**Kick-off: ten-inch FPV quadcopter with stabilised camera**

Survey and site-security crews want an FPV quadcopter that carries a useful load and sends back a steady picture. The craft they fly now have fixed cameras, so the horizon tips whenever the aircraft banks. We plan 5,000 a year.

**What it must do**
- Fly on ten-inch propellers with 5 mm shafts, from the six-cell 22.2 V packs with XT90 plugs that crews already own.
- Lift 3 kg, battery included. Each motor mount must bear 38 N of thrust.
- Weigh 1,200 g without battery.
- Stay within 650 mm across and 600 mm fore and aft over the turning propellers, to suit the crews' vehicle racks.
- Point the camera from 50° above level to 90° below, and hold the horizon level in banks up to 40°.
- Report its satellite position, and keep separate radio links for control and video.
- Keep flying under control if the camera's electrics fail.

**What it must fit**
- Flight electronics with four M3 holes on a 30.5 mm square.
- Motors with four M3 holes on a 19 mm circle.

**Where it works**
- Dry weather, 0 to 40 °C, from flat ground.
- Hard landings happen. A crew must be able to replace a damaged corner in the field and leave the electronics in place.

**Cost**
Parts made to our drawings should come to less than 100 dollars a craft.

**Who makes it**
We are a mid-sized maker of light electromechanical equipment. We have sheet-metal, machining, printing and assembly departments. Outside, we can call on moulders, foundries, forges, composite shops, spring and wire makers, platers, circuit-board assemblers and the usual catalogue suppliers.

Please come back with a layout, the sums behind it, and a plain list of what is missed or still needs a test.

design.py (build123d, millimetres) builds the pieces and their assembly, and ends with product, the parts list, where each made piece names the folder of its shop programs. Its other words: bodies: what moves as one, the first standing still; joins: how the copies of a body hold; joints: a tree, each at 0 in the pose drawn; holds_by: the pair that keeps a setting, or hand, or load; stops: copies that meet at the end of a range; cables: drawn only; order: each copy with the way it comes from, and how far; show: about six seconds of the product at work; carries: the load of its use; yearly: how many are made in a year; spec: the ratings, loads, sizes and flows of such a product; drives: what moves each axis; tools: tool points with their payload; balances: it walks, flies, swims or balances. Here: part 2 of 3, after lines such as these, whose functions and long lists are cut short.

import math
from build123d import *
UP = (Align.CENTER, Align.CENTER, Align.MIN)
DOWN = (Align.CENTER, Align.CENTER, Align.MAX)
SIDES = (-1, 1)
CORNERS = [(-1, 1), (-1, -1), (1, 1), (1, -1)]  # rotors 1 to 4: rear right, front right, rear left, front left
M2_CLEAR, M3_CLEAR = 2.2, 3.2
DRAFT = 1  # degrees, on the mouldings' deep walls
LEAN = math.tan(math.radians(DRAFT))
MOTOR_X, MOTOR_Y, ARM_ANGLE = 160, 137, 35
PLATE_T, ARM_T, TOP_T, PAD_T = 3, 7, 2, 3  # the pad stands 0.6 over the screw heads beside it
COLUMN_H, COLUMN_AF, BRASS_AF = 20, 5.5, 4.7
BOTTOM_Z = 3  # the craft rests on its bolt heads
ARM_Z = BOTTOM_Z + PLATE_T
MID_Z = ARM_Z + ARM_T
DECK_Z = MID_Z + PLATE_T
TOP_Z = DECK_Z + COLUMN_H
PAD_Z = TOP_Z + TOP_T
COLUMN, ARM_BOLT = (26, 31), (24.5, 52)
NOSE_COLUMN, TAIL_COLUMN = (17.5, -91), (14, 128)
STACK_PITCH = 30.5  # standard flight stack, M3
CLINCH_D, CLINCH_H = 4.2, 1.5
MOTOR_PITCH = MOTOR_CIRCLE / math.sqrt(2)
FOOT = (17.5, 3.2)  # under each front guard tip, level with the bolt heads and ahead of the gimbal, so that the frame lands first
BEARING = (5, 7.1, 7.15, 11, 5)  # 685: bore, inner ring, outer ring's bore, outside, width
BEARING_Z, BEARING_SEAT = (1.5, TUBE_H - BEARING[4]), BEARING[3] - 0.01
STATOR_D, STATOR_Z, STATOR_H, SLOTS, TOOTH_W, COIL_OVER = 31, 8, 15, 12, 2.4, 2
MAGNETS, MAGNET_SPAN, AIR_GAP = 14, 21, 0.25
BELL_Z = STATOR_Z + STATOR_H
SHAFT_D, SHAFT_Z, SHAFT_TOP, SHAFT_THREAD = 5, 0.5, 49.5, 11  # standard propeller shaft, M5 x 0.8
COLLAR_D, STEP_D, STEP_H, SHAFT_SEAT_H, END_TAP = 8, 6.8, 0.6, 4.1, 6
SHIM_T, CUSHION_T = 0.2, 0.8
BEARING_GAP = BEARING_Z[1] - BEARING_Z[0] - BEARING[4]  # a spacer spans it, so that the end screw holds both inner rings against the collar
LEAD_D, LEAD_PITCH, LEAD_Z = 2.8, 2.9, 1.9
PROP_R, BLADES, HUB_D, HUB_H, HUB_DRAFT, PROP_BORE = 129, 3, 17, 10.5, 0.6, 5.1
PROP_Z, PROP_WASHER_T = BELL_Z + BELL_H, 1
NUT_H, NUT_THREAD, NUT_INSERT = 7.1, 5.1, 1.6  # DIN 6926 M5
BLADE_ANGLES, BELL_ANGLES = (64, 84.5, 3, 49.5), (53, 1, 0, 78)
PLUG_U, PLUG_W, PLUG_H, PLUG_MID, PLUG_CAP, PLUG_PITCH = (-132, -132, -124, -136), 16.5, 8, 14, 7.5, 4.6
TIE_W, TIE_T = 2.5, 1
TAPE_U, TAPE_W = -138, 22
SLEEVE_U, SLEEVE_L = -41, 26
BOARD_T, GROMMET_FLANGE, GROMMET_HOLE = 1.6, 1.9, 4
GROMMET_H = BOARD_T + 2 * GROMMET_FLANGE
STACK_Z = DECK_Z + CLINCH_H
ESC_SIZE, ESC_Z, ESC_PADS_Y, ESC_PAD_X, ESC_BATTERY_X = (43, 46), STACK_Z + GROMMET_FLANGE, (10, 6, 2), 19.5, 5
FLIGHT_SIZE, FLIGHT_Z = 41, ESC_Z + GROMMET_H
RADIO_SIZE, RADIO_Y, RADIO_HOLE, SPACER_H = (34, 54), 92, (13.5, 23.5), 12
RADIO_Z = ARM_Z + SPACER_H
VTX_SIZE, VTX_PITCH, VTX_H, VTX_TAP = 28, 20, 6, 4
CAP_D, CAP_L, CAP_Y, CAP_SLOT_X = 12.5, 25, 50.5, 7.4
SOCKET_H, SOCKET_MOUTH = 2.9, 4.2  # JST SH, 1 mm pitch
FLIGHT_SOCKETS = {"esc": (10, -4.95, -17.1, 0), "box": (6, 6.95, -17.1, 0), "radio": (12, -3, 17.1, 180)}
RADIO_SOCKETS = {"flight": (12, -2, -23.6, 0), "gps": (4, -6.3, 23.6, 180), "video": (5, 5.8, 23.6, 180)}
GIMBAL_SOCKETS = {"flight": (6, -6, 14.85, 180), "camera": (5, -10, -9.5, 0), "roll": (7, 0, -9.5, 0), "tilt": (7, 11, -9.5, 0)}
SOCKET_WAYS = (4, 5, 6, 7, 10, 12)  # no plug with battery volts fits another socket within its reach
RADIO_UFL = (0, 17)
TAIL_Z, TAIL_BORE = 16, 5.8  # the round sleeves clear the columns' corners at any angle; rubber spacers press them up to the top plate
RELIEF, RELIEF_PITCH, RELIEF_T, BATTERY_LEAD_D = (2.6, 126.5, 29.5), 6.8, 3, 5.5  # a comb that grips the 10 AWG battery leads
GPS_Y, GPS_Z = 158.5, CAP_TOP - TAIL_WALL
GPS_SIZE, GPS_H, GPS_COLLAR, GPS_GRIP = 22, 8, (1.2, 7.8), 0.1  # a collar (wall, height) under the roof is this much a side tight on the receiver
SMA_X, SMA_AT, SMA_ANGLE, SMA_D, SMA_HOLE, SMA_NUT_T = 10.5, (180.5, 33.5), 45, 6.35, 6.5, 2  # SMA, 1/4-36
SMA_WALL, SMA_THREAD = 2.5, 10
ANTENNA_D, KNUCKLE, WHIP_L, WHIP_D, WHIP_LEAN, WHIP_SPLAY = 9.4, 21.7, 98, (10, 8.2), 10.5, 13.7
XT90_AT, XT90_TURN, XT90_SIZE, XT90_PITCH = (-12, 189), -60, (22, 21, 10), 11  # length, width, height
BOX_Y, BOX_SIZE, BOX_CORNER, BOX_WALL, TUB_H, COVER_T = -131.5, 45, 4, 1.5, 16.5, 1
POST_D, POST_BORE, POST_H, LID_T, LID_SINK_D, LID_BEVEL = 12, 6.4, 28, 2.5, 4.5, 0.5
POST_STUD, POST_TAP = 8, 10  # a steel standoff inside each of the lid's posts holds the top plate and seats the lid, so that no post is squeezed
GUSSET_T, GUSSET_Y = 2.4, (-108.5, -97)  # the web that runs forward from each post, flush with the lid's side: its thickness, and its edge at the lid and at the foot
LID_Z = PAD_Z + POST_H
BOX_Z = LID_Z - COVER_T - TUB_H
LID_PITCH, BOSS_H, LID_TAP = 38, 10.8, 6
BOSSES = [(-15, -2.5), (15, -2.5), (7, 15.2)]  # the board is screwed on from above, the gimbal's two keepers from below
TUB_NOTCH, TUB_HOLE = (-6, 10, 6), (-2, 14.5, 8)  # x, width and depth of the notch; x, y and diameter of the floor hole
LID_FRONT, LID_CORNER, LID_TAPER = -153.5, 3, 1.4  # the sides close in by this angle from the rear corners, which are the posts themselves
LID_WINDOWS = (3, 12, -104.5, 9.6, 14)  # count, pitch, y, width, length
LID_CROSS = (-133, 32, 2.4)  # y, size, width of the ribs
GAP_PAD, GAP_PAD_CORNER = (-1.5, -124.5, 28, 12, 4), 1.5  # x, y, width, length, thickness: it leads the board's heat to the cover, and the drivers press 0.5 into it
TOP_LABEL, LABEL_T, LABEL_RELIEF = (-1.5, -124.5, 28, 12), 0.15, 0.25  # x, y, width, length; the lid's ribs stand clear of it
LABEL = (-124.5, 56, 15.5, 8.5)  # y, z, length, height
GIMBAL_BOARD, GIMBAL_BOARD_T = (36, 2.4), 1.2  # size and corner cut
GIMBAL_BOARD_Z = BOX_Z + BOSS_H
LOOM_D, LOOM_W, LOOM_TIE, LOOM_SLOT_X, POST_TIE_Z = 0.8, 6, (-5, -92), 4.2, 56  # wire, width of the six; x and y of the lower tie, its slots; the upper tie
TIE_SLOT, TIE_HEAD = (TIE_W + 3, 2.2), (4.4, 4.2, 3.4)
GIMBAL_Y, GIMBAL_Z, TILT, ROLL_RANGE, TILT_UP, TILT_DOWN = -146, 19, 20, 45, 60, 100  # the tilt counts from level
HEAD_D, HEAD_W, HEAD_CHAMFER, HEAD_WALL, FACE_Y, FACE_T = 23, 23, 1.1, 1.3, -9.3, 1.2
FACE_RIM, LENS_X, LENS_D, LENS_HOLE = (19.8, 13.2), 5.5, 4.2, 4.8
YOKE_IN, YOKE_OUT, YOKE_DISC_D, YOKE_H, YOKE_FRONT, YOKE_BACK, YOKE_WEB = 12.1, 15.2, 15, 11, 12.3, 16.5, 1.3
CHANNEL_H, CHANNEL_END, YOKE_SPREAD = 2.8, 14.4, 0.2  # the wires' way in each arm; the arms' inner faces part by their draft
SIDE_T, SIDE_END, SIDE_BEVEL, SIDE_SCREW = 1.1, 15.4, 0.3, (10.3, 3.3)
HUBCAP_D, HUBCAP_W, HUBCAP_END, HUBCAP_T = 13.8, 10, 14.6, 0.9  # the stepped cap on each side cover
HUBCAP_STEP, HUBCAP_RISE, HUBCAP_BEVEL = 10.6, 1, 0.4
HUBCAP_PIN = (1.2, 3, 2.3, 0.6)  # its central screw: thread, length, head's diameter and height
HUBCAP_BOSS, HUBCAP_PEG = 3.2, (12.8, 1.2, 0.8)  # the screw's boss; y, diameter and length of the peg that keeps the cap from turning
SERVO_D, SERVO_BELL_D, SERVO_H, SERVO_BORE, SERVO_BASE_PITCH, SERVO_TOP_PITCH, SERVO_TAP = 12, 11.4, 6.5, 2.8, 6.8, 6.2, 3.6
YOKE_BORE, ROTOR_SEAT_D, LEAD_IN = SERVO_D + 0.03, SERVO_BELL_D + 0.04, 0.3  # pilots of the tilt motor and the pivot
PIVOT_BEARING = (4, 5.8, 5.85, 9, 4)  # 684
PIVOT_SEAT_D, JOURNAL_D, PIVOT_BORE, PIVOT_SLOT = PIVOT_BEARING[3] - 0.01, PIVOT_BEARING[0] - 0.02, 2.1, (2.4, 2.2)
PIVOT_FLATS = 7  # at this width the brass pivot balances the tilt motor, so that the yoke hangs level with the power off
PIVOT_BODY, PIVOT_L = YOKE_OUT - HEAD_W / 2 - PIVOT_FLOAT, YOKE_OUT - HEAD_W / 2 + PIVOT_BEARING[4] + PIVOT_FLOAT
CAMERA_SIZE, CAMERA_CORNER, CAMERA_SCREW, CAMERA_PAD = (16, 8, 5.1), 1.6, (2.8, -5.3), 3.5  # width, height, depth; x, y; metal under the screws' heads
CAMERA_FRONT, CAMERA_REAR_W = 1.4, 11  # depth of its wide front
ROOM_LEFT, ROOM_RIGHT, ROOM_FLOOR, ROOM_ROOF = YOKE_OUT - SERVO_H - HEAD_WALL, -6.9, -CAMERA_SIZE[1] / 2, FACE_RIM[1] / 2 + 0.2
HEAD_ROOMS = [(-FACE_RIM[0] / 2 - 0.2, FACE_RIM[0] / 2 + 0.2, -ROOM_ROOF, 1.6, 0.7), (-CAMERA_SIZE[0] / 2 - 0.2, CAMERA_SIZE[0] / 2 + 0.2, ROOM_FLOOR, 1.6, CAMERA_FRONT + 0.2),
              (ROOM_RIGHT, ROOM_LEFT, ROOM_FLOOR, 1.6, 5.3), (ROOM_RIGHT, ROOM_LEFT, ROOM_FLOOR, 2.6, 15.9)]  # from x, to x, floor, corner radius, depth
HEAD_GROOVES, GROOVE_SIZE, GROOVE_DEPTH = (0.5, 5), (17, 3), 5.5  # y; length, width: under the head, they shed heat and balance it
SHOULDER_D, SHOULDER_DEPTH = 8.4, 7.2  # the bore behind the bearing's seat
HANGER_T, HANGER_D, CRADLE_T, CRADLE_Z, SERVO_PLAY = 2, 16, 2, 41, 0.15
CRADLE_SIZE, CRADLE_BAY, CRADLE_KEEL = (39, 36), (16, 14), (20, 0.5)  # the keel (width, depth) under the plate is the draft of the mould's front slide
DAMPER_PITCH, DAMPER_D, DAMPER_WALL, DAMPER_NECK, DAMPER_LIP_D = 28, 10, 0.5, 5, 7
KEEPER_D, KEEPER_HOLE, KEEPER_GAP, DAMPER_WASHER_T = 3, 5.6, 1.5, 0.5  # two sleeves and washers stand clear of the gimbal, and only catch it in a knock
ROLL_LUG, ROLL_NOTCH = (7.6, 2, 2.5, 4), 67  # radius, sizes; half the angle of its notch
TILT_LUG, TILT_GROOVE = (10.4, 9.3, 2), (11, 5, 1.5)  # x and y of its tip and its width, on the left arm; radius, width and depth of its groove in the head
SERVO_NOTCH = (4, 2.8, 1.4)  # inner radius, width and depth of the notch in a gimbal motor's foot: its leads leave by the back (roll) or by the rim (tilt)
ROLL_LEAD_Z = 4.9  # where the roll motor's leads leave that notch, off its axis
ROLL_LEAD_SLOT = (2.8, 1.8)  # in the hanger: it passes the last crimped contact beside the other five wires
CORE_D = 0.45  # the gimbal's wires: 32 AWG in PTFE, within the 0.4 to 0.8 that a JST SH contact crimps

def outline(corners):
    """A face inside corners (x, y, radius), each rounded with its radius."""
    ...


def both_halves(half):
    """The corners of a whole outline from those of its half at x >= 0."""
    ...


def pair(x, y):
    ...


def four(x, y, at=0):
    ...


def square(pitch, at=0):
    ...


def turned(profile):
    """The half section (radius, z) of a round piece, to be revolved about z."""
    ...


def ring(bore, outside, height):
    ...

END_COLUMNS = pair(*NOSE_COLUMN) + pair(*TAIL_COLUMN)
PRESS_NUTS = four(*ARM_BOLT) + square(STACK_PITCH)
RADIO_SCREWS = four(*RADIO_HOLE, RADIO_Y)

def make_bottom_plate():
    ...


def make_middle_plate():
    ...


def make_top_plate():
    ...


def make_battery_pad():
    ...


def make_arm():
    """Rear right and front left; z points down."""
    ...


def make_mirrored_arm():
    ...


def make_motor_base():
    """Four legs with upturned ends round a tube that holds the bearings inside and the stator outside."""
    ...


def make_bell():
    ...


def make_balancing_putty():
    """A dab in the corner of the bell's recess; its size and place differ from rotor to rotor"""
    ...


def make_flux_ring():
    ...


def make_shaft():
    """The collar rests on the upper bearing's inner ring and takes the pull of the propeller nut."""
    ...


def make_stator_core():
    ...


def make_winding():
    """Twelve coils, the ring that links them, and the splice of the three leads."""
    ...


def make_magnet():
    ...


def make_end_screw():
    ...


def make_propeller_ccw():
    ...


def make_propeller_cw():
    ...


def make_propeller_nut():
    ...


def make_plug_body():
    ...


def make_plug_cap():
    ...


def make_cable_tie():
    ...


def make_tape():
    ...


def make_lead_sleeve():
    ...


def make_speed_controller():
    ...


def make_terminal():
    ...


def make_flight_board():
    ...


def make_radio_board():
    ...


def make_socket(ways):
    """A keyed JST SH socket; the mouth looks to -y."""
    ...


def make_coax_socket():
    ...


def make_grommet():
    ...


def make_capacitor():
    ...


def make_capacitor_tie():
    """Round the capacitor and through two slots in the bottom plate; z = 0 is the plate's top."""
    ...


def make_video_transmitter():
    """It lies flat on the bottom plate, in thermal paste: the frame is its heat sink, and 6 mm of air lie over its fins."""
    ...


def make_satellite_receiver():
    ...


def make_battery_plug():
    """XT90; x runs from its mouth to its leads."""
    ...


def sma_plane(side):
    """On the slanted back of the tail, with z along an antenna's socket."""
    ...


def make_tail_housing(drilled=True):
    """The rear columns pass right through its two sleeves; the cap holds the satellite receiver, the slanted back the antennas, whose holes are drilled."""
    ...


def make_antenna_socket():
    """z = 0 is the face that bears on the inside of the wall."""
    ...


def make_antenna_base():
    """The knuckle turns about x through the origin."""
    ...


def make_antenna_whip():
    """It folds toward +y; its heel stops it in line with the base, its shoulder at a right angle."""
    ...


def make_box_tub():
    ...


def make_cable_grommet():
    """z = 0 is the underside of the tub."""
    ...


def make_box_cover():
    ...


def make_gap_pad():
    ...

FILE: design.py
def lid_side(y):
    """x of the lid's left edge, which is tangent to the post."""
    return NOSE_COLUMN[0] + POST_D / 2 / math.cos(math.radians(LID_TAPER)) + (y - NOSE_COLUMN[1]) * math.tan(math.radians(LID_TAPER))


def label_relief():
    """Under the lid's ribs"""
    with BuildPart() as part:
        with BuildSketch(), Locations(TOP_LABEL[:2]):
            Rectangle(TOP_LABEL[2] + 2.6, TOP_LABEL[3] + 2.6)
        extrude(amount=LABEL_RELIEF, taper=45)
    return part.part


def make_box_lid():
    """One bracket that carries the box out over the nose: a post runs flush down from each rear corner, and a web braces it."""
    count, pitch, window_y, width, length = LID_WINDOWS
    cross_y, size, rib = LID_CROSS
    apex, r, (tip, foot) = rib / math.sqrt(2), POST_D / 2, GUSSET_Y
    rear, root = NOSE_COLUMN[1] + r, NOSE_COLUMN[1] - r * math.sin(math.radians(LID_TAPER))
    with BuildPart() as leg:
        with BuildSketch():
            with Locations(NOSE_COLUMN):
                Circle(r)
            add(outline([(lid_side(y) - t, y, 0) for y, t in ((root, 0), (tip - 1, 0), (tip - 1, GUSSET_T), (root, GUSSET_T))]))
        extrude(amount=-POST_H, taper=DRAFT)
        split(bisect_by=Plane((0, tip, 0), z_dir=(0, POST_H, foot - tip)), keep=Keep.TOP)
        mirror(about=Plane.YZ)
    with BuildPart() as part:
        extrude(outline(both_halves([(0, LID_FRONT, 0), (lid_side(LID_FRONT), LID_FRONT, LID_CORNER), (lid_side(rear), rear, r), (0, rear, 0)])), LID_T)
        chamfer(part.edges().group_by(Axis.Z)[-1], LID_BEVEL)
        add(leg.part)
        with Locations(pair(*NOSE_COLUMN)):
            Cone((POST_BORE + LEAN * POST_H) / 2, POST_BORE / 2, POST_H, align=DOWN, mode=Mode.SUBTRACT)
        with BuildSketch(Plane.XY.offset(LID_T)):
            with Locations((0, cross_y)), PolarLocations(0, 4):
                add(outline([(apex, 0, 1.1), (size / 2, apex - size / 2, 1.1), (size / 2, size / 2 - apex, 1.1)]))
            with Locations((0, window_y)), GridLocations(pitch, 1, count, 1):
                RectangleRounded(width, length, 1.6)
        extrude(amount=-LID_T, taper=DRAFT, mode=Mode.SUBTRACT)
        add(label_relief(), mode=Mode.SUBTRACT)
        with Locations((0, 0, LID_T)):
            with Locations(pair(*NOSE_COLUMN)):
                Hole(M3_CLEAR / 2 + 0.1, LID_T)
            with Locations(square(LID_PITCH, BOX_Y)):
                CounterSinkHole(M2_CLEAR / 2 + 0.1, LID_SINK_D / 2, LID_T, 90)
    return part.part


def make_loom_tie():
    """Round the loom and through two slots in the top plate; z = 0 is the plate's underside."""
    def loop(grow):
        half = LOOM_SLOT_X - TIE_SLOT[1] / 2 + grow
        return Plane.XZ * outline(both_halves([(0, -LOOM_D - grow, 0), (half, -LOOM_D - grow, grow), (half, TOP_T + grow, grow), (0, TOP_T + grow, 0)]))
    with BuildPart() as part:
        extrude(loop(TIE_T), TIE_W / 2, both=True)
        extrude(loop(0), TIE_W / 2, both=True, mode=Mode.SUBTRACT)
        with Locations((0, 0, TOP_T)):
            Box(*TIE_HEAD, align=UP)
    return part.part


def make_post_tie():
    """Round the left post, its web and the loom, which runs up its inner side; the head looks aft, where a finger reaches it."""
    drop = LID_Z - POST_TIE_Z - TIE_W / 2
    r, reach, tip = POST_D / 2 - LEAN * drop, POST_D / 2 + LOOM_D, GUSSET_Y[0] + (GUSSET_Y[1] - GUSSET_Y[0]) * drop / POST_H - NOSE_COLUMN[1]
    loop = outline([(r - GUSSET_T, tip, 0), (r, tip, 0), (r, r, r), (-POST_D / 4, r, r), (-reach, LOOM_W / 2, 0), (-reach, -LOOM_W / 2, 0)])
    with BuildPart() as part:
        with BuildSketch():
            add(loop)
            offset(amount=TIE_T)
            add(loop, mode=Mode.SUBTRACT)
        extrude(amount=TIE_W / 2, both=True)
        with Locations(Plane.XZ.offset(-r - TIE_T / 2)):
            Box(*TIE_HEAD, align=DOWN)
    return part.part


def make_label():
    with BuildPart() as part:
        Box(LABEL_T, *LABEL[2:], align=(Align.MAX, Align.CENTER, Align.CENTER))
    return part.part


def make_top_label():
    with BuildPart() as part:
        Box(*TOP_LABEL[2:], LABEL_T, align=UP)
    return part.part


# ---- Gimbal
def make_damper():
    """A hollow ball with a neck at each end, buttoned into the gimbal base and the floor of the box; z = 0 is the underside of the base."""
    r, neck, lip, wall = DAMPER_D / 2, DAMPER_NECK / 2, DAMPER_LIP_D / 2, DAMPER_WALL
    low, high, bore = CRADLE_T, BOX_Z - CRADLE_Z, DAMPER_NECK / 2 - 0.8
    top, bend = high + BOX_WALL, r - neck - 0.2
    with BuildPart() as part:
        revolve(turned([(bore, -3), (bore + wall, -3), (lip, -0.6), (lip, 0), (neck, 0), (neck, low), (r, low, bend), (r, high, bend), (neck, high), (neck, top), (lip, top),
                        (lip, top + 0.6), (bore + wall, top + 1.5), (bore, top + 1.5), (bore, high - wall), (r - wall, high - wall, bend - wall),
                        (r - wall, low + wall, bend - wall), (bore, low + wall)]), Axis.Z)
    return part.part


def make_gimbal_base():
    """A plate on four dampers, and a hanger with a shroud that pilots the roll motor."""
    level, middle, face, r = CRADLE_Z - GIMBAL_Z, BOX_Y - GIMBAL_Y, YOKE_BACK + SERVO_H, HANGER_D / 2
    back, front, shroud, flare = face + HANGER_T, middle - CRADLE_SIZE[1] / 2, SERVO_H - 1, LEAN * (level - r)
    with BuildPart() as part:
        with BuildSketch(Plane.XY.offset(level)), Locations((0, middle)):
            RectangleRounded(*CRADLE_SIZE, 5)
        extrude(amount=CRADLE_T)
        extrude(Plane.YZ * outline([(front, level, 0), (face, level, 0), (face, level - CRADLE_KEEL[1], 0)]), CRADLE_KEEL[0] / 2, both=True)
        with BuildSketch(Plane.XY.offset(level - CRADLE_KEEL[1])):
            with Locations((0, back + flare + CRADLE_BAY[1] / 2), (0, middle - DAMPER_PITCH / 2)):  # the wires come down through the rear bay
                RectangleRounded(*CRADLE_BAY, 4)
            with Locations(square(DAMPER_PITCH, middle)):
                Circle(DAMPER_NECK / 2)
            with Locations([(x, middle + y) for x, y in BOSSES[:2]]):
                Circle(KEEPER_HOLE / 2)
        extrude(amount=CRADLE_T + CRADLE_KEEL[1], mode=Mode.SUBTRACT)
        with BuildPart():
            with BuildSketch(Plane.XZ.offset(-face)):
                Circle(r)
                add(outline(both_halves([(0, 0, 0), (r, 0, 0), (r + LEAN * level, level, 0), (0, level, 0)])))
            extrude(amount=-HANGER_T - flare)
            extrude(Plane.YZ * outline([(face, -r, 0), (back, -r, 0), (back, r, 0), (back + flare, level, 0), (face, level, 0)]), HANGER_D, both=True, mode=Mode.INTERSECT)
        with Locations(Plane.XZ.offset(-face)):
            Cone(r, r - LEAN * shroud, shroud, align=UP)
        with BuildPart():  # the rib over the shroud
            extrude(Plane.YZ * outline([(face, r - 1, 0), (face, level, 0), (face - 10, level, 0), (face - 4, r - 1, 0)]), HANGER_T, both=True)
            with BuildSketch(Plane.XZ.offset(-face)):
                Rectangle(0.8 * HANGER_T, 3 * level)
            extrude(amount=face / 2, taper=DRAFT, mode=Mode.INTERSECT)
        with Locations(Plane.XZ.offset(-face)):
            Cone(SERVO_D / 2 + SERVO_PLAY, SERVO_D / 2 + SERVO_PLAY + LEAN * shroud, shroud, align=UP, mode=Mode.SUBTRACT)
        chamfer(part.edges().filter_by(GeomType.CIRCLE).filter_by(lambda e: e.radius < r - 1 and abs(e.arc_center.Y - face + shroud) < 0.01), LEAD_IN)
        with BuildSketch(Plane.XY.rotated((0, -ROLL_NOTCH, 0))), Locations((r, YOKE_BACK)):
            Rectangle(r, ROLL_LUG[2] + 0.5, align=(Align.CENTER, Align.MIN))
        revolve(axis=Axis.Y, revolution_arc=2 * ROLL_NOTCH, mode=Mode.SUBTRACT)
        with Locations(Plane((0, back, 0), x_dir=(1, 0, 0), z_dir=(0, 1, 0))):
            Hole(SERVO_BORE / 2, HANGER_T)
            with Locations(pair(SERVO_BASE_PITCH / 2, 0)):
                CounterSinkHole(0.9, 1.5, HANGER_T, 90)
        with BuildSketch(Plane.XZ.offset(-back)), Locations((0, ROLL_LEAD_Z)):
            SlotOverall(*ROLL_LEAD_SLOT)
        extrude(amount=HANGER_T, mode=Mode.SUBTRACT)
    return part.part


def yoke_side(d=YOKE_DISC_D, high=YOKE_H, end=SIDE_END):
    """The outline of a yoke arm, or of what covers it, in y and z."""
    with BuildSketch(mode=Mode.PRIVATE) as side:
        Circle(d / 2)
        Rectangle(end, high, align=(Align.MIN, Align.CENTER))
    return side.sketch


def yoke_inside(y):
    """x of an arm's inner face."""
    return YOKE_IN + YOKE_SPREAD * (CHANNEL_END - y) / (CHANNEL_END + YOKE_DISC_D / 2)


YOKE_TRAY = [(0, YOKE_FRONT, 0), (yoke_inside(YOKE_FRONT), YOKE_FRONT, 0), (YOKE_IN, CHANNEL_END, 0), (TILT_LUG[0] - 0.6, CHANNEL_END, 0),
             (TILT_LUG[0] - 1.6, YOKE_BACK - YOKE_WEB, 0), (0, YOKE_BACK - YOKE_WEB, 0)]


def make_yoke(bore=YOKE_BORE):
    """The wires run from the roll shaft along a tray in the back, and down a channel in each arm. The two bores are moulded small and reamed in line."""
    front, web, bend = -YOKE_DISC_D / 2, YOKE_IN + YOKE_WEB, YOKE_OUT - YOKE_BACK + SIDE_END
    plan = [(0, YOKE_FRONT, 0), (yoke_inside(YOKE_FRONT), YOKE_FRONT, 0), (yoke_inside(front - 1), front - 1, 0), (YOKE_OUT, front - 1, 0), (YOKE_OUT, SIDE_END, 0), (bend, YOKE_BACK, 0), (0, YOKE_BACK, 0)]
    channel = [(0, YOKE_FRONT, 0), (web - 0.6, YOKE_FRONT, 0), (web, YOKE_FRONT - 1, 0), (web, 0, 0), (YOKE_OUT, 0, 0), (YOKE_OUT, CHANNEL_END, 0), (0, CHANNEL_END, 0)]
    with BuildPart() as part:
        extrude(Plane.YZ * yoke_side(end=YOKE_BACK), YOKE_OUT, both=True)
        extrude(outline(both_halves(plan)), YOKE_DISC_D, both=True, mode=Mode.INTERSECT)
        extrude(outline(both_halves(YOKE_TRAY)), YOKE_H / 2 - YOKE_WEB, both=True, mode=Mode.SUBTRACT)
        extrude(outline(both_halves(channel)), CHANNEL_H / 2, both=True, mode=Mode.SUBTRACT)
        Cylinder(bore / 2, 2 * YOKE_OUT, rotation=(0, 90, 0), mode=Mode.SUBTRACT)
        with Locations([Plane((s * YOKE_OUT, 0, 0), z_dir=(-s, 0, 0)) for s in SIDES]):
            Cone(YOKE_BORE / 2 + LEAD_IN, YOKE_BORE / 2 - LEAD_IN, 2 * LEAD_IN, align=UP, mode=Mode.SUBTRACT)
        with Locations((ROLL_LUG[0], YOKE_BACK, 0)):
            Box(*ROLL_LUG[1:], align=(Align.CENTER, Align.MIN, Align.CENTER))
        with Locations(TILT_LUG[:2]):
            Box(web - 0.6 - TILT_LUG[0], YOKE_FRONT - TILT_LUG[1], TILT_LUG[2], align=(Align.MIN, Align.MIN, Align.CENTER))
        with Locations(Plane.XZ.offset(-YOKE_FRONT)):
            Hole(SERVO_BORE / 2, YOKE_BACK - YOKE_FRONT)
            with Locations((0, SERVO_TOP_PITCH / 2), (0, -SERVO_TOP_PITCH / 2)):
                Hole(0.9, YOKE_BACK - YOKE_FRONT)
        with BuildSketch(Plane.XZ.offset(-YOKE_FRONT)):  # room for the heads of the roll motor's screws
            SlotCenterToCenter(SERVO_TOP_PITCH, 3.2, rotation=90)
        extrude(amount=YOKE_FRONT + YOKE_WEB - YOKE_BACK, mode=Mode.SUBTRACT)
        with Locations([(sx * YOKE_OUT, SIDE_SCREW[0], sz * SIDE_SCREW[1]) for sx, sz in CORNERS]):
            Cylinder(0.68, 2 * (YOKE_OUT - YOKE_IN), rotation=(0, 90, 0), mode=Mode.SUBTRACT)
    return part.part


def make_side_cover():
    """It closes a channel, and keeps the tilt motor or the pivot in its bore; z = 0 lies on the yoke. Its screws and its boss lie under the cap"""
    with BuildPart() as part:
        extrude(yoke_side(), SIDE_T)
        chamfer(part.edges().group_by(Axis.Z)[-1], SIDE_BEVEL)
        with Locations((0, 0, SIDE_T)):
            Cylinder(HUBCAP_BOSS / 2, HUBCAP_RISE, align=UP)
            with Locations([(0, s * SERVO_BASE_PITCH / 2) for s in SIDES] + [(SIDE_SCREW[0], s * SIDE_SCREW[1]) for s in SIDES]):
                CounterSinkHole(0.9, 1.5, counter_sink_angle=90)
            with Locations((HUBCAP_PEG[0], 0)):
                Hole(HUBCAP_PEG[1] / 2 + 0.2)
        Hole(0.85 * HUBCAP_PIN[0] / 2)
    return part.part


def make_side_cap():
    """A stepped cap over the side cover's screws, held by one pin at its centre; z = 0 lies on the cover."""
    step, top = HUBCAP_STEP / 2, HUBCAP_RISE + HUBCAP_T
    with BuildPart() as part:
        extrude(yoke_side(HUBCAP_D, HUBCAP_W, HUBCAP_END), HUBCAP_T)
        chamfer(part.edges().group_by(Axis.Z)[-1], HUBCAP_BEVEL)
        revolve(turned([(0, 0), (step, 0), (step, top - HUBCAP_BEVEL), (step - HUBCAP_BEVEL, top), (0, top)]), Axis.Z)
        Cone(step - HUBCAP_T + 0.1, step - HUBCAP_T - 0.1, HUBCAP_RISE, align=UP, mode=Mode.SUBTRACT)
        Hole(HUBCAP_PIN[0] / 2 + 0.1)
        with Locations((HUBCAP_PEG[0], 0)):
            Cylinder(HUBCAP_PEG[1] / 2, HUBCAP_PEG[2], align=DOWN)
    return part.part


def make_cap_pin():
    d, length, head_d, head_h = HUBCAP_PIN
    with BuildPart() as part:
        revolve(turned([(0, -length), (0.4 * d, -length), (d / 2, 0.1 * d - length), (d / 2, 0), (head_d / 2, 0), (head_d / 2, head_h, 0.45), (0, head_h)]), Axis.Z)
        with BuildSketch(Plane.XY.offset(head_h)):
            RegularPolygon(0.35, 6, major_radius=False)
        extrude(amount=-0.45, mode=Mode.SUBTRACT)
    return part.part


def make_pivot():
    """The head's bearing floats on its journal, and the camera's wires run through it."""
    r, journal = SERVO_D / 2, JOURNAL_D / 2
    with BuildPart() as part:
        revolve(turned([(PIVOT_BORE / 2, 0), (r, 0), (r, PIVOT_BODY - LEAD_IN), (r - LEAD_IN, PIVOT_BODY), (journal, PIVOT_BODY), (journal, PIVOT_L - LEAD_IN),
                        (journal - LEAD_IN, PIVOT_L), (PIVOT_BORE / 2, PIVOT_L)]), Axis.Z)
        Box(PIVOT_FLATS, 2 * SERVO_D, PIVOT_L, align=UP, mode=Mode.INTERSECT)
        with BuildSketch():
            SlotCenterPoint((SERVO_D / 2, 0), (0, 0), PIVOT_SLOT[0])
        extrude(amount=PIVOT_SLOT[1], mode=Mode.SUBTRACT)
        with Locations([(0, s * SERVO_BASE_PITCH / 2) for s in SIDES]):
            Cylinder(1.6 / 2, PIVOT_BODY, align=UP, mode=Mode.SUBTRACT)
    return part.part


def make_pivot_sleeve():
    """It lines the pivot from the end of the journal round the corner and out of the slot."""
    level = PIVOT_SLOT[1] / 2
    with BuildPart() as part:
        with BuildLine(Plane.XZ):
            FilletPolyline((0, PIVOT_L + 0.4), (0, level), (PIVOT_FLATS / 2 + 0.4, level), radius=level)
        with BuildSketch(Plane.XY.offset(PIVOT_L + 0.4)):
            Circle(PIVOT_BORE / 2 - 0.02)
            Circle(0.85, mode=Mode.SUBTRACT)
        sweep()
    return part.part


def tilt_groove():
    """The way of the yoke's lug round the head's left end, in y and z."""
    radius, width, depth = TILT_GROOVE
    with BuildSketch(mode=Mode.PRIVATE) as groove:
        SlotArc(Edge.make_circle(radius, start_angle=-TILT_DOWN, end_angle=TILT_UP), width)
    return groove.sketch


def head_barrel():
    r, half, cut = HEAD_D / 2, HEAD_W / 2, HEAD_CHAMFER
    return outline([(-half, 0, 0), (half, 0, 0), (half, r - cut, 0), (half - cut, r, 0), (cut - half, r, 0), (-half, r - cut, 0)])


def head_room(x0, x1, floor, corner):
    """A step of the head's room, in x and z."""
    return outline([(x, z, corner) for x, z in ((x0, floor), (x1, floor), (x1, ROOM_ROOF), (x0, ROOM_ROOF))])

def make_camera_shell():
    """It is the camera's heat sink: 1 W warms both by about 25 K in still air. The tilt motor's two screws are driven through the bearing's seat."""
    half, floor, front = HEAD_W / 2, YOKE_OUT - SERVO_H, Plane.XZ.offset(-FACE_Y - FACE_T)
    with BuildPart() as part:
        revolve(head_barrel(), Axis.X)
        split(bisect_by=front, keep=Keep.BOTTOM)
        for *step, depth in HEAD_ROOMS:
            extrude(front * head_room(*step), -depth, mode=Mode.SUBTRACT)
        for x, way, d, depth in ((-half, 1, PIVOT_SEAT_D, PIVOT_BEARING[4]), (half, -1, ROTOR_SEAT_D, half - floor)):
            with Locations(Plane((x, 0, 0), z_dir=(way, 0, 0))):
                Cylinder(d / 2, depth, align=UP, mode=Mode.SUBTRACT)
                Cone(d / 2 + LEAD_IN, d / 2 - LEAD_IN, 2 * LEAD_IN, align=UP, mode=Mode.SUBTRACT)
        with Locations(Plane.YZ.offset(-half)):
            Cylinder(SHOULDER_D / 2, SHOULDER_DEPTH, align=UP, mode=Mode.SUBTRACT)
        with Locations(Plane.YZ.offset(floor)), Locations(pair(SERVO_TOP_PITCH / 2, 0)):
            Cylinder(0.9, HEAD_WALL + 0.1, align=DOWN, mode=Mode.SUBTRACT)
        with Locations(Plane((0, CAMERA_SCREW[1], -HEAD_D / 2), z_dir=(0, 0, -1), x_dir=(1, 0, 0))), Locations(pair(CAMERA_SCREW[0], 0)):
            CounterBoreHole(0.9, 1.6, HEAD_D / 2 + ROOM_FLOOR - CAMERA_PAD, HEAD_D / 2 + ROOM_FLOOR)
        with BuildSketch(Plane.XY.offset(-HEAD_D / 2)), Locations([(0, y) for y in HEAD_GROOVES]):
            SlotOverall(*GROOVE_SIZE)
        extrude(amount=GROOVE_DEPTH, mode=Mode.SUBTRACT)
        extrude(Plane.YZ.offset(half) * tilt_groove(), TILT_GROOVE[2], dir=(-1, 0, 0), mode=Mode.SUBTRACT)
    return part.part


def make_camera_face():
    with BuildPart() as part:
        revolve(head_barrel(), Axis.X)
        with Locations((0, FACE_Y + FACE_T / 2, 0)):
            Box(HEAD_W, FACE_T, HEAD_D, mode=Mode.INTERSECT)
        with BuildSketch(Plane.XZ.offset(-FACE_Y - FACE_T)):  # a rim locates it in the shell and holds the camera
            RectangleRounded(*FACE_RIM, 1.5)
            Rectangle(CAMERA_SIZE[0] + 0.2, CAMERA_SIZE[1] + 0.2, mode=Mode.SUBTRACT)
        extrude(amount=-0.6)
        with BuildSketch(Plane.XZ), Locations(pair(LENS_X, 0)):
            Circle(LENS_HOLE / 2)
        extrude(amount=HEAD_D / 2, mode=Mode.SUBTRACT)
    return part.part


CAMERA_SOCKET = Pos(LENS_X, -1, -CAMERA_SIZE[2]) * Rot(180, 0, 0)
CAMERA_TAPS = [Pos(LENS_X + s * CAMERA_SCREW[0], -CAMERA_SIZE[1] / 2, FACE_Y + FACE_T - CAMERA_SCREW[1]) * Rot(-90, 0, 0) for s in SIDES]


def make_camera():
    """z is the line of sight of the right lens. Its back carries a five-way socket; its underside has two tapped holes, and lies on the shell in thermal paste."""
    width, height, depth = CAMERA_SIZE
    with BuildPart() as part:
        for wide, deep in ((width, CAMERA_FRONT), (CAMERA_REAR_W, depth)):
            with BuildSketch(), Locations((LENS_X, 0)):
                RectangleRounded(wide, height, CAMERA_CORNER)
            extrude(amount=-deep)
        with Locations((LENS_X, 0)), Locations(pair(LENS_X, 0)):
            Cylinder(LENS_D / 2, FACE_T - 0.1, align=UP)
        with Locations(CAMERA_SOCKET):
            add(make_socket(5))
        with Locations(CAMERA_TAPS):
            Cylinder(0.8, 3.2, align=UP, mode=Mode.SUBTRACT)
    return part.part


def make_gimbal_stator():
    with BuildPart() as part:
        Cylinder(SERVO_D / 2, 1.6, align=UP)
        Cylinder(SERVO_BELL_D / 2 - 1.2, SERVO_H - 2.4, align=UP)
        Cylinder(SERVO_BORE / 2 + 0.52, SERVO_H, align=UP, mode=Mode.SUBTRACT)
        with Locations([(0, s * SERVO_BASE_PITCH / 2) for s in SIDES]):
            Cylinder(0.8, SERVO_TAP, align=UP, mode=Mode.SUBTRACT)
        with Locations((SERVO_NOTCH[0], 0)):
            Box(SERVO_D / 2, *SERVO_NOTCH[1:], align=(Align.MIN, Align.CENTER, Align.MIN), mode=Mode.SUBTRACT)
    return part.part


def make_gimbal_rotor():
    r, bore = SERVO_BELL_D / 2, SERVO_BORE / 2
    with BuildPart() as part:
        revolve(turned([(bore, 0.2), (bore + 0.5, 0.2), (bore + 0.5, SERVO_H - 2.3), (r - 1, SERVO_H - 2.3), (r - 1, 1.8), (r, 1.8), (r, SERVO_H), (bore, SERVO_H)]), Axis.Z)
        with Locations([(0, s * SERVO_TOP_PITCH / 2, SERVO_H) for s in SIDES]):
            Cylinder(0.8, 2.3, align=DOWN, mode=Mode.SUBTRACT)
    return part.part


# ---- Standard parts
def make_screw(kind, d, length):
    head_d, head_h = {("cap", 1.6): (3, 1.6), ("cap", 2): (3.8, 2), ("cap", 3): (5.5, 3), ("button", 3): (5.7, 1.65), ("pan", 2): (4, 1.6), ("pan", 3): (5.6, 2.4),
                      ("sunk", 1.6): (3, 0), ("sunk", 2): (4.48, 0)}[kind, d]
    r, rim, lead = d / 2, head_d / 2, 0.12 * d
    head = {"cap": [(r, 0), (rim, 0), (rim, 0.9 * head_h), (rim - 0.1 * head_h, head_h)],
            "button": [(r, 0), (rim, 0), (rim, 0.3), (0.8 * rim, 0.7 * head_h, 1.5), (0.45 * rim, head_h)],
            "pan": [(r, 0), (rim, 0), (rim, 0.8 * head_h, 0.3 * d), (0.5 * rim, head_h)],
            "sunk": [(r, r - rim), (rim, 0)]}[kind]
    with BuildPart() as part:
        revolve(turned([(0, -length), (r - lead, -length), (r, lead - length), *head, (0, head_h)]), Axis.Z)
        with BuildSketch(Plane.XY.offset(head_h)):
            if kind == "pan" or (kind, d) == ("sunk", 1.6):
                Rectangle(d, d / 4)
                Rectangle(d / 4, d)
            else:
                RegularPolygon(0.4 * d if kind == "cap" else d / 3, 6, major_radius=False)
        extrude(amount=-0.4 * d, mode=Mode.SUBTRACT)
    return part.part


def make_hexagon(across, height, d, depth=None):
    """A nut, or a column tapped from both ends."""
    with BuildPart() as part:
        with BuildSketch():
            RegularPolygon(across / 2, 6, major_radius=False)
        extrude(amount=height)
        Cylinder(d / 2, depth or height, align=UP, mode=Mode.SUBTRACT)
        if depth:
            with Locations((0, 0, height)):
                Cylinder(d / 2, depth, align=DOWN, mode=Mode.SUBTRACT)
    return part.part


def make_post_core():
    with BuildPart() as part:
        with BuildSketch():
            RegularPolygon(COLUMN_AF / 2, 6, major_radius=False)
        extrude(amount=POST_H)
        Cylinder(3 / 2, POST_STUD, align=DOWN)
        with Locations((0, 0, POST_H)):
            Cylinder(3 / 2, POST_TAP, align=DOWN, mode=Mode.SUBTRACT)
    return part.part


def make_lock_nut():
    with BuildPart() as part:
        add(make_hexagon(5.5, 2.4, 3))
        revolve(turned([(1.5, 2.4), (2.6, 2.4), (2.6, 4, 0.5), (1.5, 4)]), Axis.Z)
    return part.part


def make_press_nut():
    with BuildPart() as part:
        revolve(turned([(1.5, -0.9), (CLINCH_D / 2, -0.9), (CLINCH_D / 2, 0), (3.15, 0), (3.15, CLINCH_H), (1.5, CLINCH_H)]), Axis.Z)
    return part.part


def make_foot():
    with BuildPart() as part:
        Cone(4.2, 5, ARM_Z, align=DOWN)
    return part.part


# ---- Places
OVER = Rot(180, 0, 0)
AXES = [Pos(sx * MOTOR_X, sy * MOTOR_Y, MID_Z) for sx, sy in CORNERS]
ARMS = [axis * Rot(0, 0, 90 * sy - sx * sy * (90 - ARM_ANGLE)) for axis, (sx, sy) in zip(AXES, CORNERS)]  # x outward along the arm
ARM_HANDS = [-sx * sy for sx, sy in CORNERS]  # -1: mirrored
BELLS = [axis * Rot(0, 0, angle) for axis, angle in zip(AXES, BELL_ANGLES)]
POLES = [bell * Pos(0, 0, STATOR_Z) * Rot(0, 0, 360 * k / MAGNETS - MAGNET_SPAN / 2) for bell in BELLS for k in range(MAGNETS)]
PROPS = [axis * Pos(0, 0, PROP_Z) * Rot(0, 0, angle) for axis, angle in zip(AXES, BLADE_ANGLES)]
PLUGS = [arm * Pos(u, 0, 0) for arm, u in zip(ARMS, PLUG_U)]
GIMBAL = Pos(0, GIMBAL_Y, GIMBAL_Z)
HEAD = GIMBAL * Rot(-TILT, 0, 0)
ROLL_MOTOR = GIMBAL * Plane((0, YOKE_BACK + SERVO_H, 0), x_dir=(0, 0, 1), z_dir=(0, -1, 0)).location
SIDE_COVERS = [GIMBAL * Plane((s * YOKE_OUT, 0, 0), x_dir=(0, 1, 0), z_dir=(s, 0, 0)).location for s in SIDES]
TILT_ROTOR = HEAD * Plane((YOKE_OUT, 0, 0), x_dir=(0, 0, 1), z_dir=(-1, 0, 0)).location
LOOK = Vector(0, -1, 0).rotate(Axis.X, -TILT)
ROLL_ROTOR = ROLL_MOTOR * Rot(0, 0, 90)
PIVOT_SEAT = GIMBAL * Plane.YZ.offset(-HEAD_W / 2).location
SMAS = [sma_plane(s).location for s in SIDES]
XT90 = Pos(*XT90_AT) * Rot(0, 0, XT90_TURN)
CAMERA = HEAD * Pos(-LENS_X, FACE_Y + FACE_T, 0) * Rot(90, 0, 0)
BOARD_SCREWS = [(x, BOX_Y + y) for x, y in BOSSES]
SMA_WAY = sma_plane(1).z_dir
WHIP_WAYS = [Vector(0, 0, 1).rotate(Axis.Y, s * WHIP_SPLAY).rotate(Axis.X, -WHIP_LEAN) for s in SIDES]
FOLD = WHIP_WAYS[0].get_angle(SMA_WAY)
KNUCKLES = [Plane(sma_plane(s).origin + SMA_WAY * KNUCKLE, x_dir=way.cross(SMA_WAY), z_dir=SMA_WAY) for s, way in zip(SIDES, WHIP_WAYS)]
ESC_TERMINALS = [Pos(sx * ESC_PAD_X, sy * y, ESC_Z + BOARD_T) for sx, sy in CORNERS for y in ESC_PADS_Y]
ESC_TERMINALS += [Pos(s * ESC_BATTERY_X, ESC_SIZE[1] / 2 - 2.4, ESC_Z + BOARD_T) * Rot(0, 0, 90) for s in SIDES]
ESC_SOCKET = Pos(*FLIGHT_SOCKETS["esc"][1:3], ESC_Z + BOARD_T)
SOCKETS = {}
for board, listed, face in (("flight", FLIGHT_SOCKETS, Pos(0, 0, FLIGHT_Z + BOARD_T)), ("radio", RADIO_SOCKETS, Pos(0, RADIO_Y, RADIO_Z + BOARD_T)),
                            ("gimbal", GIMBAL_SOCKETS, Pos(0, BOX_Y, GIMBAL_BOARD_Z + GIMBAL_BOARD_T))):
    for to, (ways, x, y, turn) in listed.items():
        SOCKETS[board, to] = (ways, face * Pos(x, y) * Rot(0, 0, turn))


def sockets(ways):
    return [place for n, place in SOCKETS.values() if n == ways]


def at(points, z, turn=Location()):
    return [Pos(x, y, z) * turn for x, y in points]


# ---- Wiring
RED, BLACK, YELLOW, GREEN, ORANGE, WHITE = [f"{c} rubber" for c in ("#c8231c", "#1c1c1e", "#e8c21c", "#16857a", "#e0701c", "#e4e4e0")]
AFT, AHEAD, RISE, FALL, LEFT, RIGHT = (0, 1, 0), (0, -1, 0), (0, 0, 1), (0, 0, -1), (1, 0, 0), (-1, 0, 0)


def wire(d, finish, way):
    """way: (point, direction) on the frame, or (point, direction, body)."""
    return {"d": d, "finish": finish, "through": [[(*rest, "frame")[0], list(Vector(p)), list(Vector(to).normalized())] for p, to, *rest in way]}


def loom(d, finishes, way):
    """Wires side by side at the pitch of their sockets: in x, or in the direction that a point adds."""
    return [wire(d, finish, [(Vector(p) + Vector((*across, (1, 0, 0))[0]) * (k - (len(finishes) - 1) / 2), to) for p, to, *across in way]) for k, finish in enumerate(finishes)]


def mouth(place):
    return (place * Pos(0, -SOCKET_MOUTH, SOCKET_H / 2)).position


def motor_leads(k):
    """Three leads from the speed controller round the column to the plug, and three on to the winding."""
    (sx, sy), plug, flip = CORNERS[k], PLUG_U[k], CORNERS[k][0] * CORNERS[k][1]
    out = (ARMS[k] * Pos(1, 0, 0)).position - ARMS[k].position
    spot = lambda u, v, z: (ARMS[k] * Pos(u, flip * v, z)).position
    reach, leads = PLUG_MID / 2 + PLUG_CAP, []
    for lane, pad in zip((-1, 0, 1), ESC_PADS_Y):
        z = ESC_Z + BOARD_T + 4.7 + 3 * lane
        inner = [((ESC_PAD_X + 2.6, pad, ESC_Z + BOARD_T + 1.6), (0.55 + 0.2 * lane, 0.8, 0.1)), ((24.6, 17.5, z), AFT), ((21, 24.6, z), (-0.8, 0.6, 0)), ((17.4, 32, z), AFT)]
        inner = [((sx * x, sy * y, h), (sx * a, sy * b, c)) for (x, y, h), (a, b, c) in inner]
        leads.append(wire(LEAD_D, BLACK, inner + [(spot(plug - reach, lane * PLUG_PITCH, PLUG_H / 2), out), (spot(plug - reach + 2, lane * PLUG_PITCH, PLUG_H / 2), out)]))
        slack = (-72, 5.5 + lane * LEAD_PITCH, 12) if k == 2 else (-78, lane * LEAD_PITCH - 1.5, LEAD_Z)  # the rear left leads arch up
        leads.append(wire(LEAD_D, BLACK, [(spot(*p), out) for p in [(plug + reach - 2, lane * PLUG_PITCH, PLUG_H / 2), (plug + reach, lane * PLUG_PITCH, PLUG_H / 2), slack,
                                                                    (SLEEVE_U, lane * LEAD_PITCH, LEAD_Z), (-13.4, lane * LEAD_PITCH, LEAD_Z)]]))
    return leads


def battery_lead(s):
    """Along the left side, where the black one bows out, through the tail's comb and down to the plug."""
    pad, way = (s * ESC_BATTERY_X, ESC_SIZE[1] / 2 - 0.2, ESC_Z + BOARD_T + 1.9), Vector(1, 0, 0).rotate(Axis.Z, XT90_TURN)
    comb = Vector(RELIEF) + (s * RELIEF_PITCH / 2, 0, 0)
    return wire(BATTERY_LEAD_D, RED if s < 0 else BLACK, [
        (pad, AFT), ((7 + 4.8 * s, 44 - 1.5 * s, 24.5), (0.7, 1, 0.2)), ((18.5 + 5.5 * s, 73, 29.5), AFT), (comb - (0, RELIEF_T, 0), AFT),
        (comb + (0, RELIEF_T / 2, 0), AFT), ((XT90 * Pos(XT90_SIZE[0], s * XT90_PITCH / 2, XT90_SIZE[2] / 2)).position, -way)])


def gimbal_lead(name):
    """Single wires in two rows, from a socket on top of the gimbal board round its front edge, back under it and down to a motor or the camera."""
    s, back, (ways, socket) = {"camera": -1, "roll": 0, "tilt": 1}[name], YOKE_BACK + SERVO_H, SOCKETS["gimbal", name]
    x, top, hole_x, hole_y = socket.position.X, mouth(socket).Z, TUB_HOLE[0] + 1.1 * s, BOX_Y + TUB_HOLE[1]
    on = lambda *p: GIMBAL.position + p
    # point, direction, the direction from row to row, body
    way = [((x, BOX_Y - 17.4, top), AHEAD, LEFT), ((x, BOX_Y - 19.8, top - 2.4), FALL, LEFT), ((x, BOX_Y - 16, BOX_Z + 4.6), AFT, LEFT),
           ((hole_x, hole_y - 2.6, BOX_Z + 4.6), AFT, LEFT), ((hole_x, hole_y, BOX_Z + 2), FALL, LEFT), ((hole_x, hole_y, BOX_Z - 1.5), FALL, LEFT),
           ((1.1 * s, hole_y + 3.5, GIMBAL_Z + 13), FALL, LEFT)]
    if name == "roll":
        way += [(on(0, back + HANGER_T, ROLL_LEAD_Z), AHEAD, LEFT), (on(0, back - SERVO_NOTCH[2], ROLL_LEAD_Z), AHEAD, LEFT)]
    else:
        lane = YOKE_OUT - 0.9 if s > 0 else PIVOT_SLOT[1] / 2 - YOKE_OUT
        way += [(on(0.5 * s, back + HANGER_T, 0), AHEAD, LEFT), (on(0.5 * s, 15.6, 0), AHEAD, LEFT, "yoke"), (on(2.7 * s, 13.4, 0), (s, 0, 0), (0, s, 0), "yoke"),
                (on(YOKE_IN * s, 13.4, 0), (s, 0, 0), (0, s, 0), "yoke"), (on(lane, 10.8, 0), AHEAD, LEFT, "yoke"), (on(lane, SERVO_NOTCH[0] if s > 0 else 2, 0), AHEAD, LEFT, "yoke")]
    if name == "camera":  # the loop in the head lets the camera come out far enough to be unplugged
        loop = [((-6.5, 0, 0), LEFT, AFT), ((-2.5, 4, -1.5), (0.3, 1, 0), RIGHT), ((-1, 6.8, 1.8), RISE, RIGHT), ((0, 2.5, 5.9), AHEAD, RIGHT)]
        way += [(on(PIVOT_SLOT[1] + 0.4 - YOKE_OUT, 0, 0), LEFT, AFT, "yoke")] + [((HEAD * Pos(p)).position, *(Vector(v).rotate(Axis.X, -TILT) for v in axes), "head") for p, *axes in loop]
    wires = []
    for k, finish in enumerate([RED, BLACK, YELLOW, GREEN, WHITE] if name == "camera" else [BLACK, BLACK, BLACK, GREEN, RED, WHITE]):
        pin = Pos(k - (ways - 1) / 2, 0, 0)
        points = [(Vector(p) + Vector(row) * (k // 3 - 0.5) / 2 + Vector(to).normalized().cross(Vector(row)) * (k % 3 - 1) / 2, to, *body) for p, to, row, *body in way]
        end = [(mouth(CAMERA * CAMERA_SOCKET * pin.inverse()), Vector(FALL).rotate(Axis.X, -TILT), "head")] * (name == "camera")
        wires.append(wire(CORE_D, finish, [(mouth(socket * pin), AHEAD), *points, *end]))
    return wires


def all_cables():
    port = {key: mouth(place) for key, (ways, place) in SOCKETS.items()}
    sma_tail = [(place * Pos(0, 0, -SMA_WALL - 7)).position for place in SMAS]
    cables = [lead for k in range(4) for lead in motor_leads(k)] + [battery_lead(s) for s in SIDES]
    cables += [core for name in ("camera", "roll", "tilt") for core in gimbal_lead(name)]
    cables += [wire(1, RED if s < 0 else BLACK, [((2.5 * s, CAP_Y - CAP_L / 2, ARM_Z + CAP_D / 2), AHEAD), ((3 * s, 32, 17), (0, -0.6, 1)),
                                 ((s * (ESC_BATTERY_X - 1.5), ESC_SIZE[1] / 2 - 0.2, ESC_Z + BOARD_T + 0.6), AHEAD)]) for s in SIDES]
    turn = (mouth(ESC_SOCKET) + port["flight", "esc"]) / 2 + (0, -3.2, 0)
    cables += loom(0.8, [RED, RED, BLACK, BLACK] + 6 * [WHITE], [(mouth(ESC_SOCKET), AHEAD), (turn, RISE), (port["flight", "esc"], AFT)])
    cables += loom(0.8, [YELLOW, BLACK] + 6 * [WHITE] + [BLACK, RED, BLACK, RED], [(port["flight", "radio"], AFT), ((-6.5, 40, 31), AFT), (port["radio", "flight"], AFT)])
    low, high = Vector(*LOOM_TIE, TOP_Z - LOOM_D / 2), Vector(NOSE_COLUMN[0] - (POST_D + LOOM_D) / 2, NOSE_COLUMN[1], POST_TIE_Z)
    cables += loom(LOOM_D, [RED, BLACK, GREEN, ORANGE, YELLOW, YELLOW], [  # through the lower tie, up beside the right post, across to the upper tie and on under the lid
        (port["flight", "box"], AHEAD), ((-2, -70, 31), AHEAD), (low + (0, TIE_W, 0), AHEAD), (low - (0, 6.2, 0), AHEAD), ((-8, -103.8, 39.5), (-0.8, -0.3, 1), (0.6, -0.75, 0.2)),
        ((-17.5, -102.5, 46.5), RISE, AHEAD), ((-10, -100.5, 51), (1, 0.3, 0), (0.3, -0.95, 0)), ((5, -93, 51), (1, 0.4, 0), (0.3, -0.95, 0)), (high - (0, 0, TIE_W / 2), RISE, AHEAD),
        (high + (0, 0, TIE_W / 2), RISE, AHEAD), ((5.5, -92, 62.5), (-1, -0.3, 0), (0.3, -0.95, 0)), ((-6, -104, 62), AHEAD), (port["gimbal", "flight"], AHEAD)])
    cables += loom(0.8, [RED, BLACK, GREEN, WHITE], [(port["radio", "gps"], AFT), ((-6.3, 140, 22), AFT), ((-5, 152, 34), RISE), ((-5, 152, GPS_Z - GPS_H), RISE)])
    video = port["radio", "video"]
    cables += loom(0.8, [RED, BLACK, GREEN, BLACK, YELLOW], [(video, AFT), (video + (0, 6.4, -6.4), FALL), (video + (0, 0, -12.8), AHEAD), ((video.X, RADIO_Y + VTX_SIZE / 2, video.Z - 12.8), AHEAD)])
    cables += [wire(1.4, BLACK, [((-5, RADIO_Y + VTX_SIZE / 2, ARM_Z + 2.2), AFT), ((-5, 132, 12), AFT), (sma_tail[0], SMA_WAY)]),
               wire(1.4, BLACK, [((RADIO_UFL[0], RADIO_Y + RADIO_UFL[1] + 3, RADIO_Z + BOARD_T + 1.7), AFT), ((0, 121, 21.3), AFT), ((6.5, 135, 18.5), (1, 1, -0.1)),
                                 ((13.5, 152, 19), AFT), (sma_tail[1], SMA_WAY)])]
    return cables


if __name__ == "__main__":
    arm, mirrored_arm, base, bell, flux_ring, shaft = make_arm(), make_mirrored_arm(), make_motor_base(), make_bell(), make_flux_ring(), make_shaft()
    core, winding, magnet, putty, end_screw = make_stator_core(), make_winding(), make_magnet(), make_balancing_putty(), make_end_screw()
    inner, outer, bearing_spacer = ring(*BEARING[:2], BEARING[4]), ring(*BEARING[2:]), ring(5.1, 7, BEARING_GAP)
    shim, cushion, prop_washer, prop_nut, nut_insert = ring(5.1, STEP_D, SHIM_T), ring(5.05, 7, CUSHION_T), ring(5.1, HUB_D, PROP_WASHER_T), make_propeller_nut(), ring(SHAFT_D, 7, NUT_INSERT)
    prop_ccw, prop_cw = make_propeller_ccw(), make_propeller_cw()
    plug_body, plug_cap, tie, sleeve, terminal = make_plug_body(), make_plug_cap(), make_cable_tie(), make_lead_sleeve(), make_terminal()
    column, brass_column, spacer = make_hexagon(COLUMN_AF, COLUMN_H, 3, 9), make_hexagon(BRASS_AF, TOP_Z - ARM_Z, 3, 9), make_hexagon(3.5, SPACER_H, 2)
    press_nut, stack_nut, sma_nut, foot, grommet, damper = make_press_nut(), make_lock_nut(), make_hexagon(8, SMA_NUT_T, SMA_D), make_foot(), make_grommet(), make_damper()
    cap = {length: make_screw("cap", 3, length) for length in (8, 12, 16, 20, 30)}
    top_screw, tail_screw, post_screw, post_washer = make_screw("pan", 3, 8), make_screw("button", 3, 10), make_screw("button", 3, 12), ring(3.2, 9, 0.8)
    small_screw, lid_screw = make_screw("pan", 2, 6), make_screw("sunk", 2, 8)
    damper_screw, damper_washer, rotor_screw, sunk_screw = make_screw("cap", 2, 14), ring(M2_CLEAR, 8, DAMPER_WASHER_T), make_screw("cap", 1.6, 3), make_screw("sunk", 1.6, 4)
    socket = {ways: make_socket(ways) for ways in SOCKET_WAYS}
    sma, antenna_base, whip = make_antenna_socket(), make_antenna_base(), make_antenna_whip()
    side_cover, side_cap, cap_pin = make_side_cover(), make_side_cap(), make_cap_pin()
    gimbal_stator, gimbal_rotor, cover_screw, post_core = make_gimbal_stator(), make_gimbal_rotor(), make_screw("sunk", 1.6, 4), make_post_core()
    tail_spacer, damper_sleeve, camera_screw = ring(5.5, 9, TAIL_Z - ARM_Z), ring(M2_CLEAR, KEEPER_D, BOX_Z - CRADLE_Z + KEEPER_GAP), make_screw("cap", 1.6, 6)
    assembly = Compound(children=[
        Pos(0, 0, BOTTOM_Z) * make_bottom_plate(),  # Bottom plate-1
        *[place * OVER * arm for place, hand in zip(ARMS, ARM_HANDS) if hand > 0],  # Arm
        *[place * OVER * mirrored_arm for place, hand in zip(ARMS, ARM_HANDS) if hand < 0],  # Mirrored arm
        Pos(0, 0, MID_Z) * make_middle_plate(),  # Middle plate-1
        Pos(0, 0, TOP_Z) * make_top_plate(),  # Top plate-1
        Pos(0, 0, PAD_Z) * make_battery_pad(),  # Battery pad-1
        *[place * press_nut for place in at(PRESS_NUTS, DECK_Z)],  # Press nut
        *[place * cap[16] for place in at(four(*ARM_BOLT), BOTTOM_Z, OVER)],  # Arm bolt
        *[place * cap[30] for place in at(square(STACK_PITCH), BOTTOM_Z, OVER)],  # Stack bolt
        *[place * cap[20] for place in at(four(*COLUMN), BOTTOM_Z, OVER)],  # Column bolt
        *[place * cap[8] for place in at(END_COLUMNS, BOTTOM_Z, OVER)],  # End bolt
        *[place * column for place in at(four(*COLUMN), DECK_Z)],  # Column
        *[place * brass_column for place in at(pair(*NOSE_COLUMN), ARM_Z)],  # Nose column
        *[place * brass_column for place in at(pair(*TAIL_COLUMN), ARM_Z)],  # Tail column
        *[place * tail_spacer for place in at(pair(*TAIL_COLUMN), ARM_Z)],  # Tail spacer
        *[place * top_screw for place in at(four(*COLUMN), PAD_Z)],  # Top screw
        *[place * tail_screw for place in at(pair(*TAIL_COLUMN), PAD_Z)],  # Tail screw
        *[ARMS[k] * Pos(FOOT[0], -ARM_HANDS[k] * FOOT[1], -ARM_T) * foot for k in (1, 3)],  # Foot
        *[place * base for place in ARMS],  # Motor base
        *[place * screw * cap[12] for place in ARMS for screw in at(square(MOTOR_PITCH), -ARM_T, OVER)],  # Motor screw
        *[place * Pos(0, 0, STATOR_Z) * core for place in ARMS],  # Stator core
        *[place * Pos(0, 0, STATOR_Z) * winding for place in ARMS],  # Winding
        *[place * Pos(0, 0, z) * outer for place in AXES for z in BEARING_Z],  # Bearing outer ring
        *[place * Pos(0, 0, z) * inner for place in AXES for z in BEARING_Z],  # Bearing inner ring
        *[place * Pos(0, 0, BEARING_Z[1] - BEARING_GAP) * bearing_spacer for place in AXES],  # Bearing spacer
        *[place * shaft for place in BELLS],  # Shaft
        *[place * Pos(0, 0, BELL_Z) * bell for place in BELLS],  # Bell
        *[place * Pos(0, 0, STATOR_Z) * flux_ring for place in BELLS],  # Flux ring
        *[place * magnet for place in POLES[::2]],  # Magnet
        *[place * magnet for place in POLES[1::2]],  # South magnet
        *[place * Pos(0, 0, BELL_Z) * Rot(0, 0, 39) * putty for place in BELLS],  # Balancing putty
        *[place * Pos(0, 0, SHAFT_Z + CUSHION_T) * shim for place in AXES],  # Shim
        *[place * Pos(0, 0, SHAFT_Z) * cushion for place in AXES],  # Rubber washer
        *[place * Pos(0, 0, SHAFT_Z) * OVER * end_screw for place in AXES],  # End screw
        *[PROPS[k] * prop_cw for k in (0, 3)],  # Propeller CW
        *[PROPS[k] * prop_ccw for k in (1, 2)],  # Propeller CCW
        *[place * Pos(0, 0, HUB_H) * prop_washer for place in PROPS],  # Propeller washer
        *[place * Pos(0, 0, HUB_H + PROP_WASHER_T) * prop_nut for place in PROPS],  # Propeller nut
        *[place * Pos(0, 0, HUB_H + PROP_WASHER_T + NUT_THREAD) * nut_insert for place in PROPS],  # Nut insert
        *[place * plug_body for place in PLUGS],  # Motor plug
        *[place * Rot(0, 0, turn) * plug_cap for place in PLUGS for turn in (0, 180)],  # Plug cap
        *[place * tie for place in PLUGS],  # Cable tie
        ARMS[2] * Pos(TAPE_U, 0, 0) * make_tape(),  # Tape-1
        *[place * Pos(SLEEVE_U, 0, 0) * sleeve for place in ARMS],  # Lead sleeve
        Pos(0, 0, ESC_Z) * make_speed_controller(),  # Speed controller-1
        *[place * terminal for place in ESC_TERMINALS],  # Terminal
        ESC_SOCKET * socket[10],  # Controller socket-1
        *[place * grommet for z in (STACK_Z, STACK_Z + GROMMET_H) for place in at(square(STACK_PITCH), z)],  # Grommet
        Pos(0, 0, FLIGHT_Z) * make_flight_board(),  # Flight board-1
        *[place * stack_nut for place in at(square(STACK_PITCH), STACK_Z + 2 * GROMMET_H)],  # Stack nut
        Pos(0, CAP_Y, ARM_Z + CAP_D / 2) * Rot(90, 0, 0) * make_capacitor(),  # Capacitor-1
        Pos(0, CAP_Y, ARM_Z) * make_capacitor_tie(),  # Capacitor tie-1
        Pos(0, RADIO_Y, ARM_Z) * make_video_transmitter(),  # Video transmitter-1
        *[place * spacer for place in at(RADIO_SCREWS, ARM_Z)],  # Spacer
        Pos(0, RADIO_Y, RADIO_Z) * make_radio_board(),  # Radio board-1
        *[place * small_screw for place in at(RADIO_SCREWS + square(VTX_PITCH, RADIO_Y), BOTTOM_Z, OVER)],  # Belly screw
        *[place * small_screw for place in at(RADIO_SCREWS, RADIO_Z + BOARD_T) + at(BOARD_SCREWS, GIMBAL_BOARD_Z + GIMBAL_BOARD_T)],  # Board screw
        *[place * socket[4] for place in sockets(4)],  # Socket 4
        *[place * socket[5] for place in sockets(5)],  # Socket 5
        *[place * socket[6] for place in sockets(6)],  # Socket 6
        *[place * socket[7] for place in sockets(7)],  # Socket 7
        *[place * socket[10] for place in sockets(10)],  # Socket 10
        *[place * socket[12] for place in sockets(12)],  # Socket 12

        Pos(RADIO_UFL[0], RADIO_Y + RADIO_UFL[1], RADIO_Z + BOARD_T) * make_coax_socket(),  # Coax socket-1
        XT90 * make_battery_plug(),  # Battery plug-1
        Pos(0, 0, 0) * make_tail_housing(),  # Tail housing-1
        Pos(0, GPS_Y, GPS_Z) * make_satellite_receiver(),  # Satellite receiver-1
        *[place * Pos(0, 0, -SMA_WALL) * sma for place in SMAS],  # Antenna socket
        *[place * sma_nut for place in SMAS],  # Antenna nut
        *[knuckle.location * antenna_base for knuckle in KNUCKLES],  # Antenna base
        *[knuckle.location * Rot(-FOLD, 0, 0) * whip for knuckle in KNUCKLES],  # Antenna whip
        *[place * post_core for place in at(pair(*NOSE_COLUMN), PAD_Z)],  # Post core
        Pos(*LOOM_TIE, TOP_Z) * make_loom_tie(),  # Loom tie-1
        Pos(*NOSE_COLUMN, POST_TIE_Z) * make_post_tie(),  # Post tie-1
        Pos(0, 0, LID_Z) * make_box_lid(),  # Box lid-1
        *[place * post_washer for place in at(pair(*NOSE_COLUMN), LID_Z + LID_T)],  # Post washer
        *[place * post_screw for place in at(pair(*NOSE_COLUMN), LID_Z + LID_T + 0.8)],  # Post screw
        *[place * lid_screw for place in at(square(LID_PITCH, BOX_Y), LID_Z + LID_T)],  # Lid screw
        Pos(0, BOX_Y, LID_Z - COVER_T) * make_box_cover(),  # Box cover-1
        Pos(*TOP_LABEL[:2], LID_Z) * make_top_label(),  # Top label-1
        Pos(*GAP_PAD[:2], LID_Z - COVER_T - GAP_PAD[4]) * make_gap_pad(),  # Gap pad-1
        Pos(0, BOX_Y, BOX_Z) * make_box_tub(),  # Box tub-1
        Pos(TUB_HOLE[0], BOX_Y + TUB_HOLE[1], BOX_Z) * make_cable_grommet(),  # Cable grommet-1
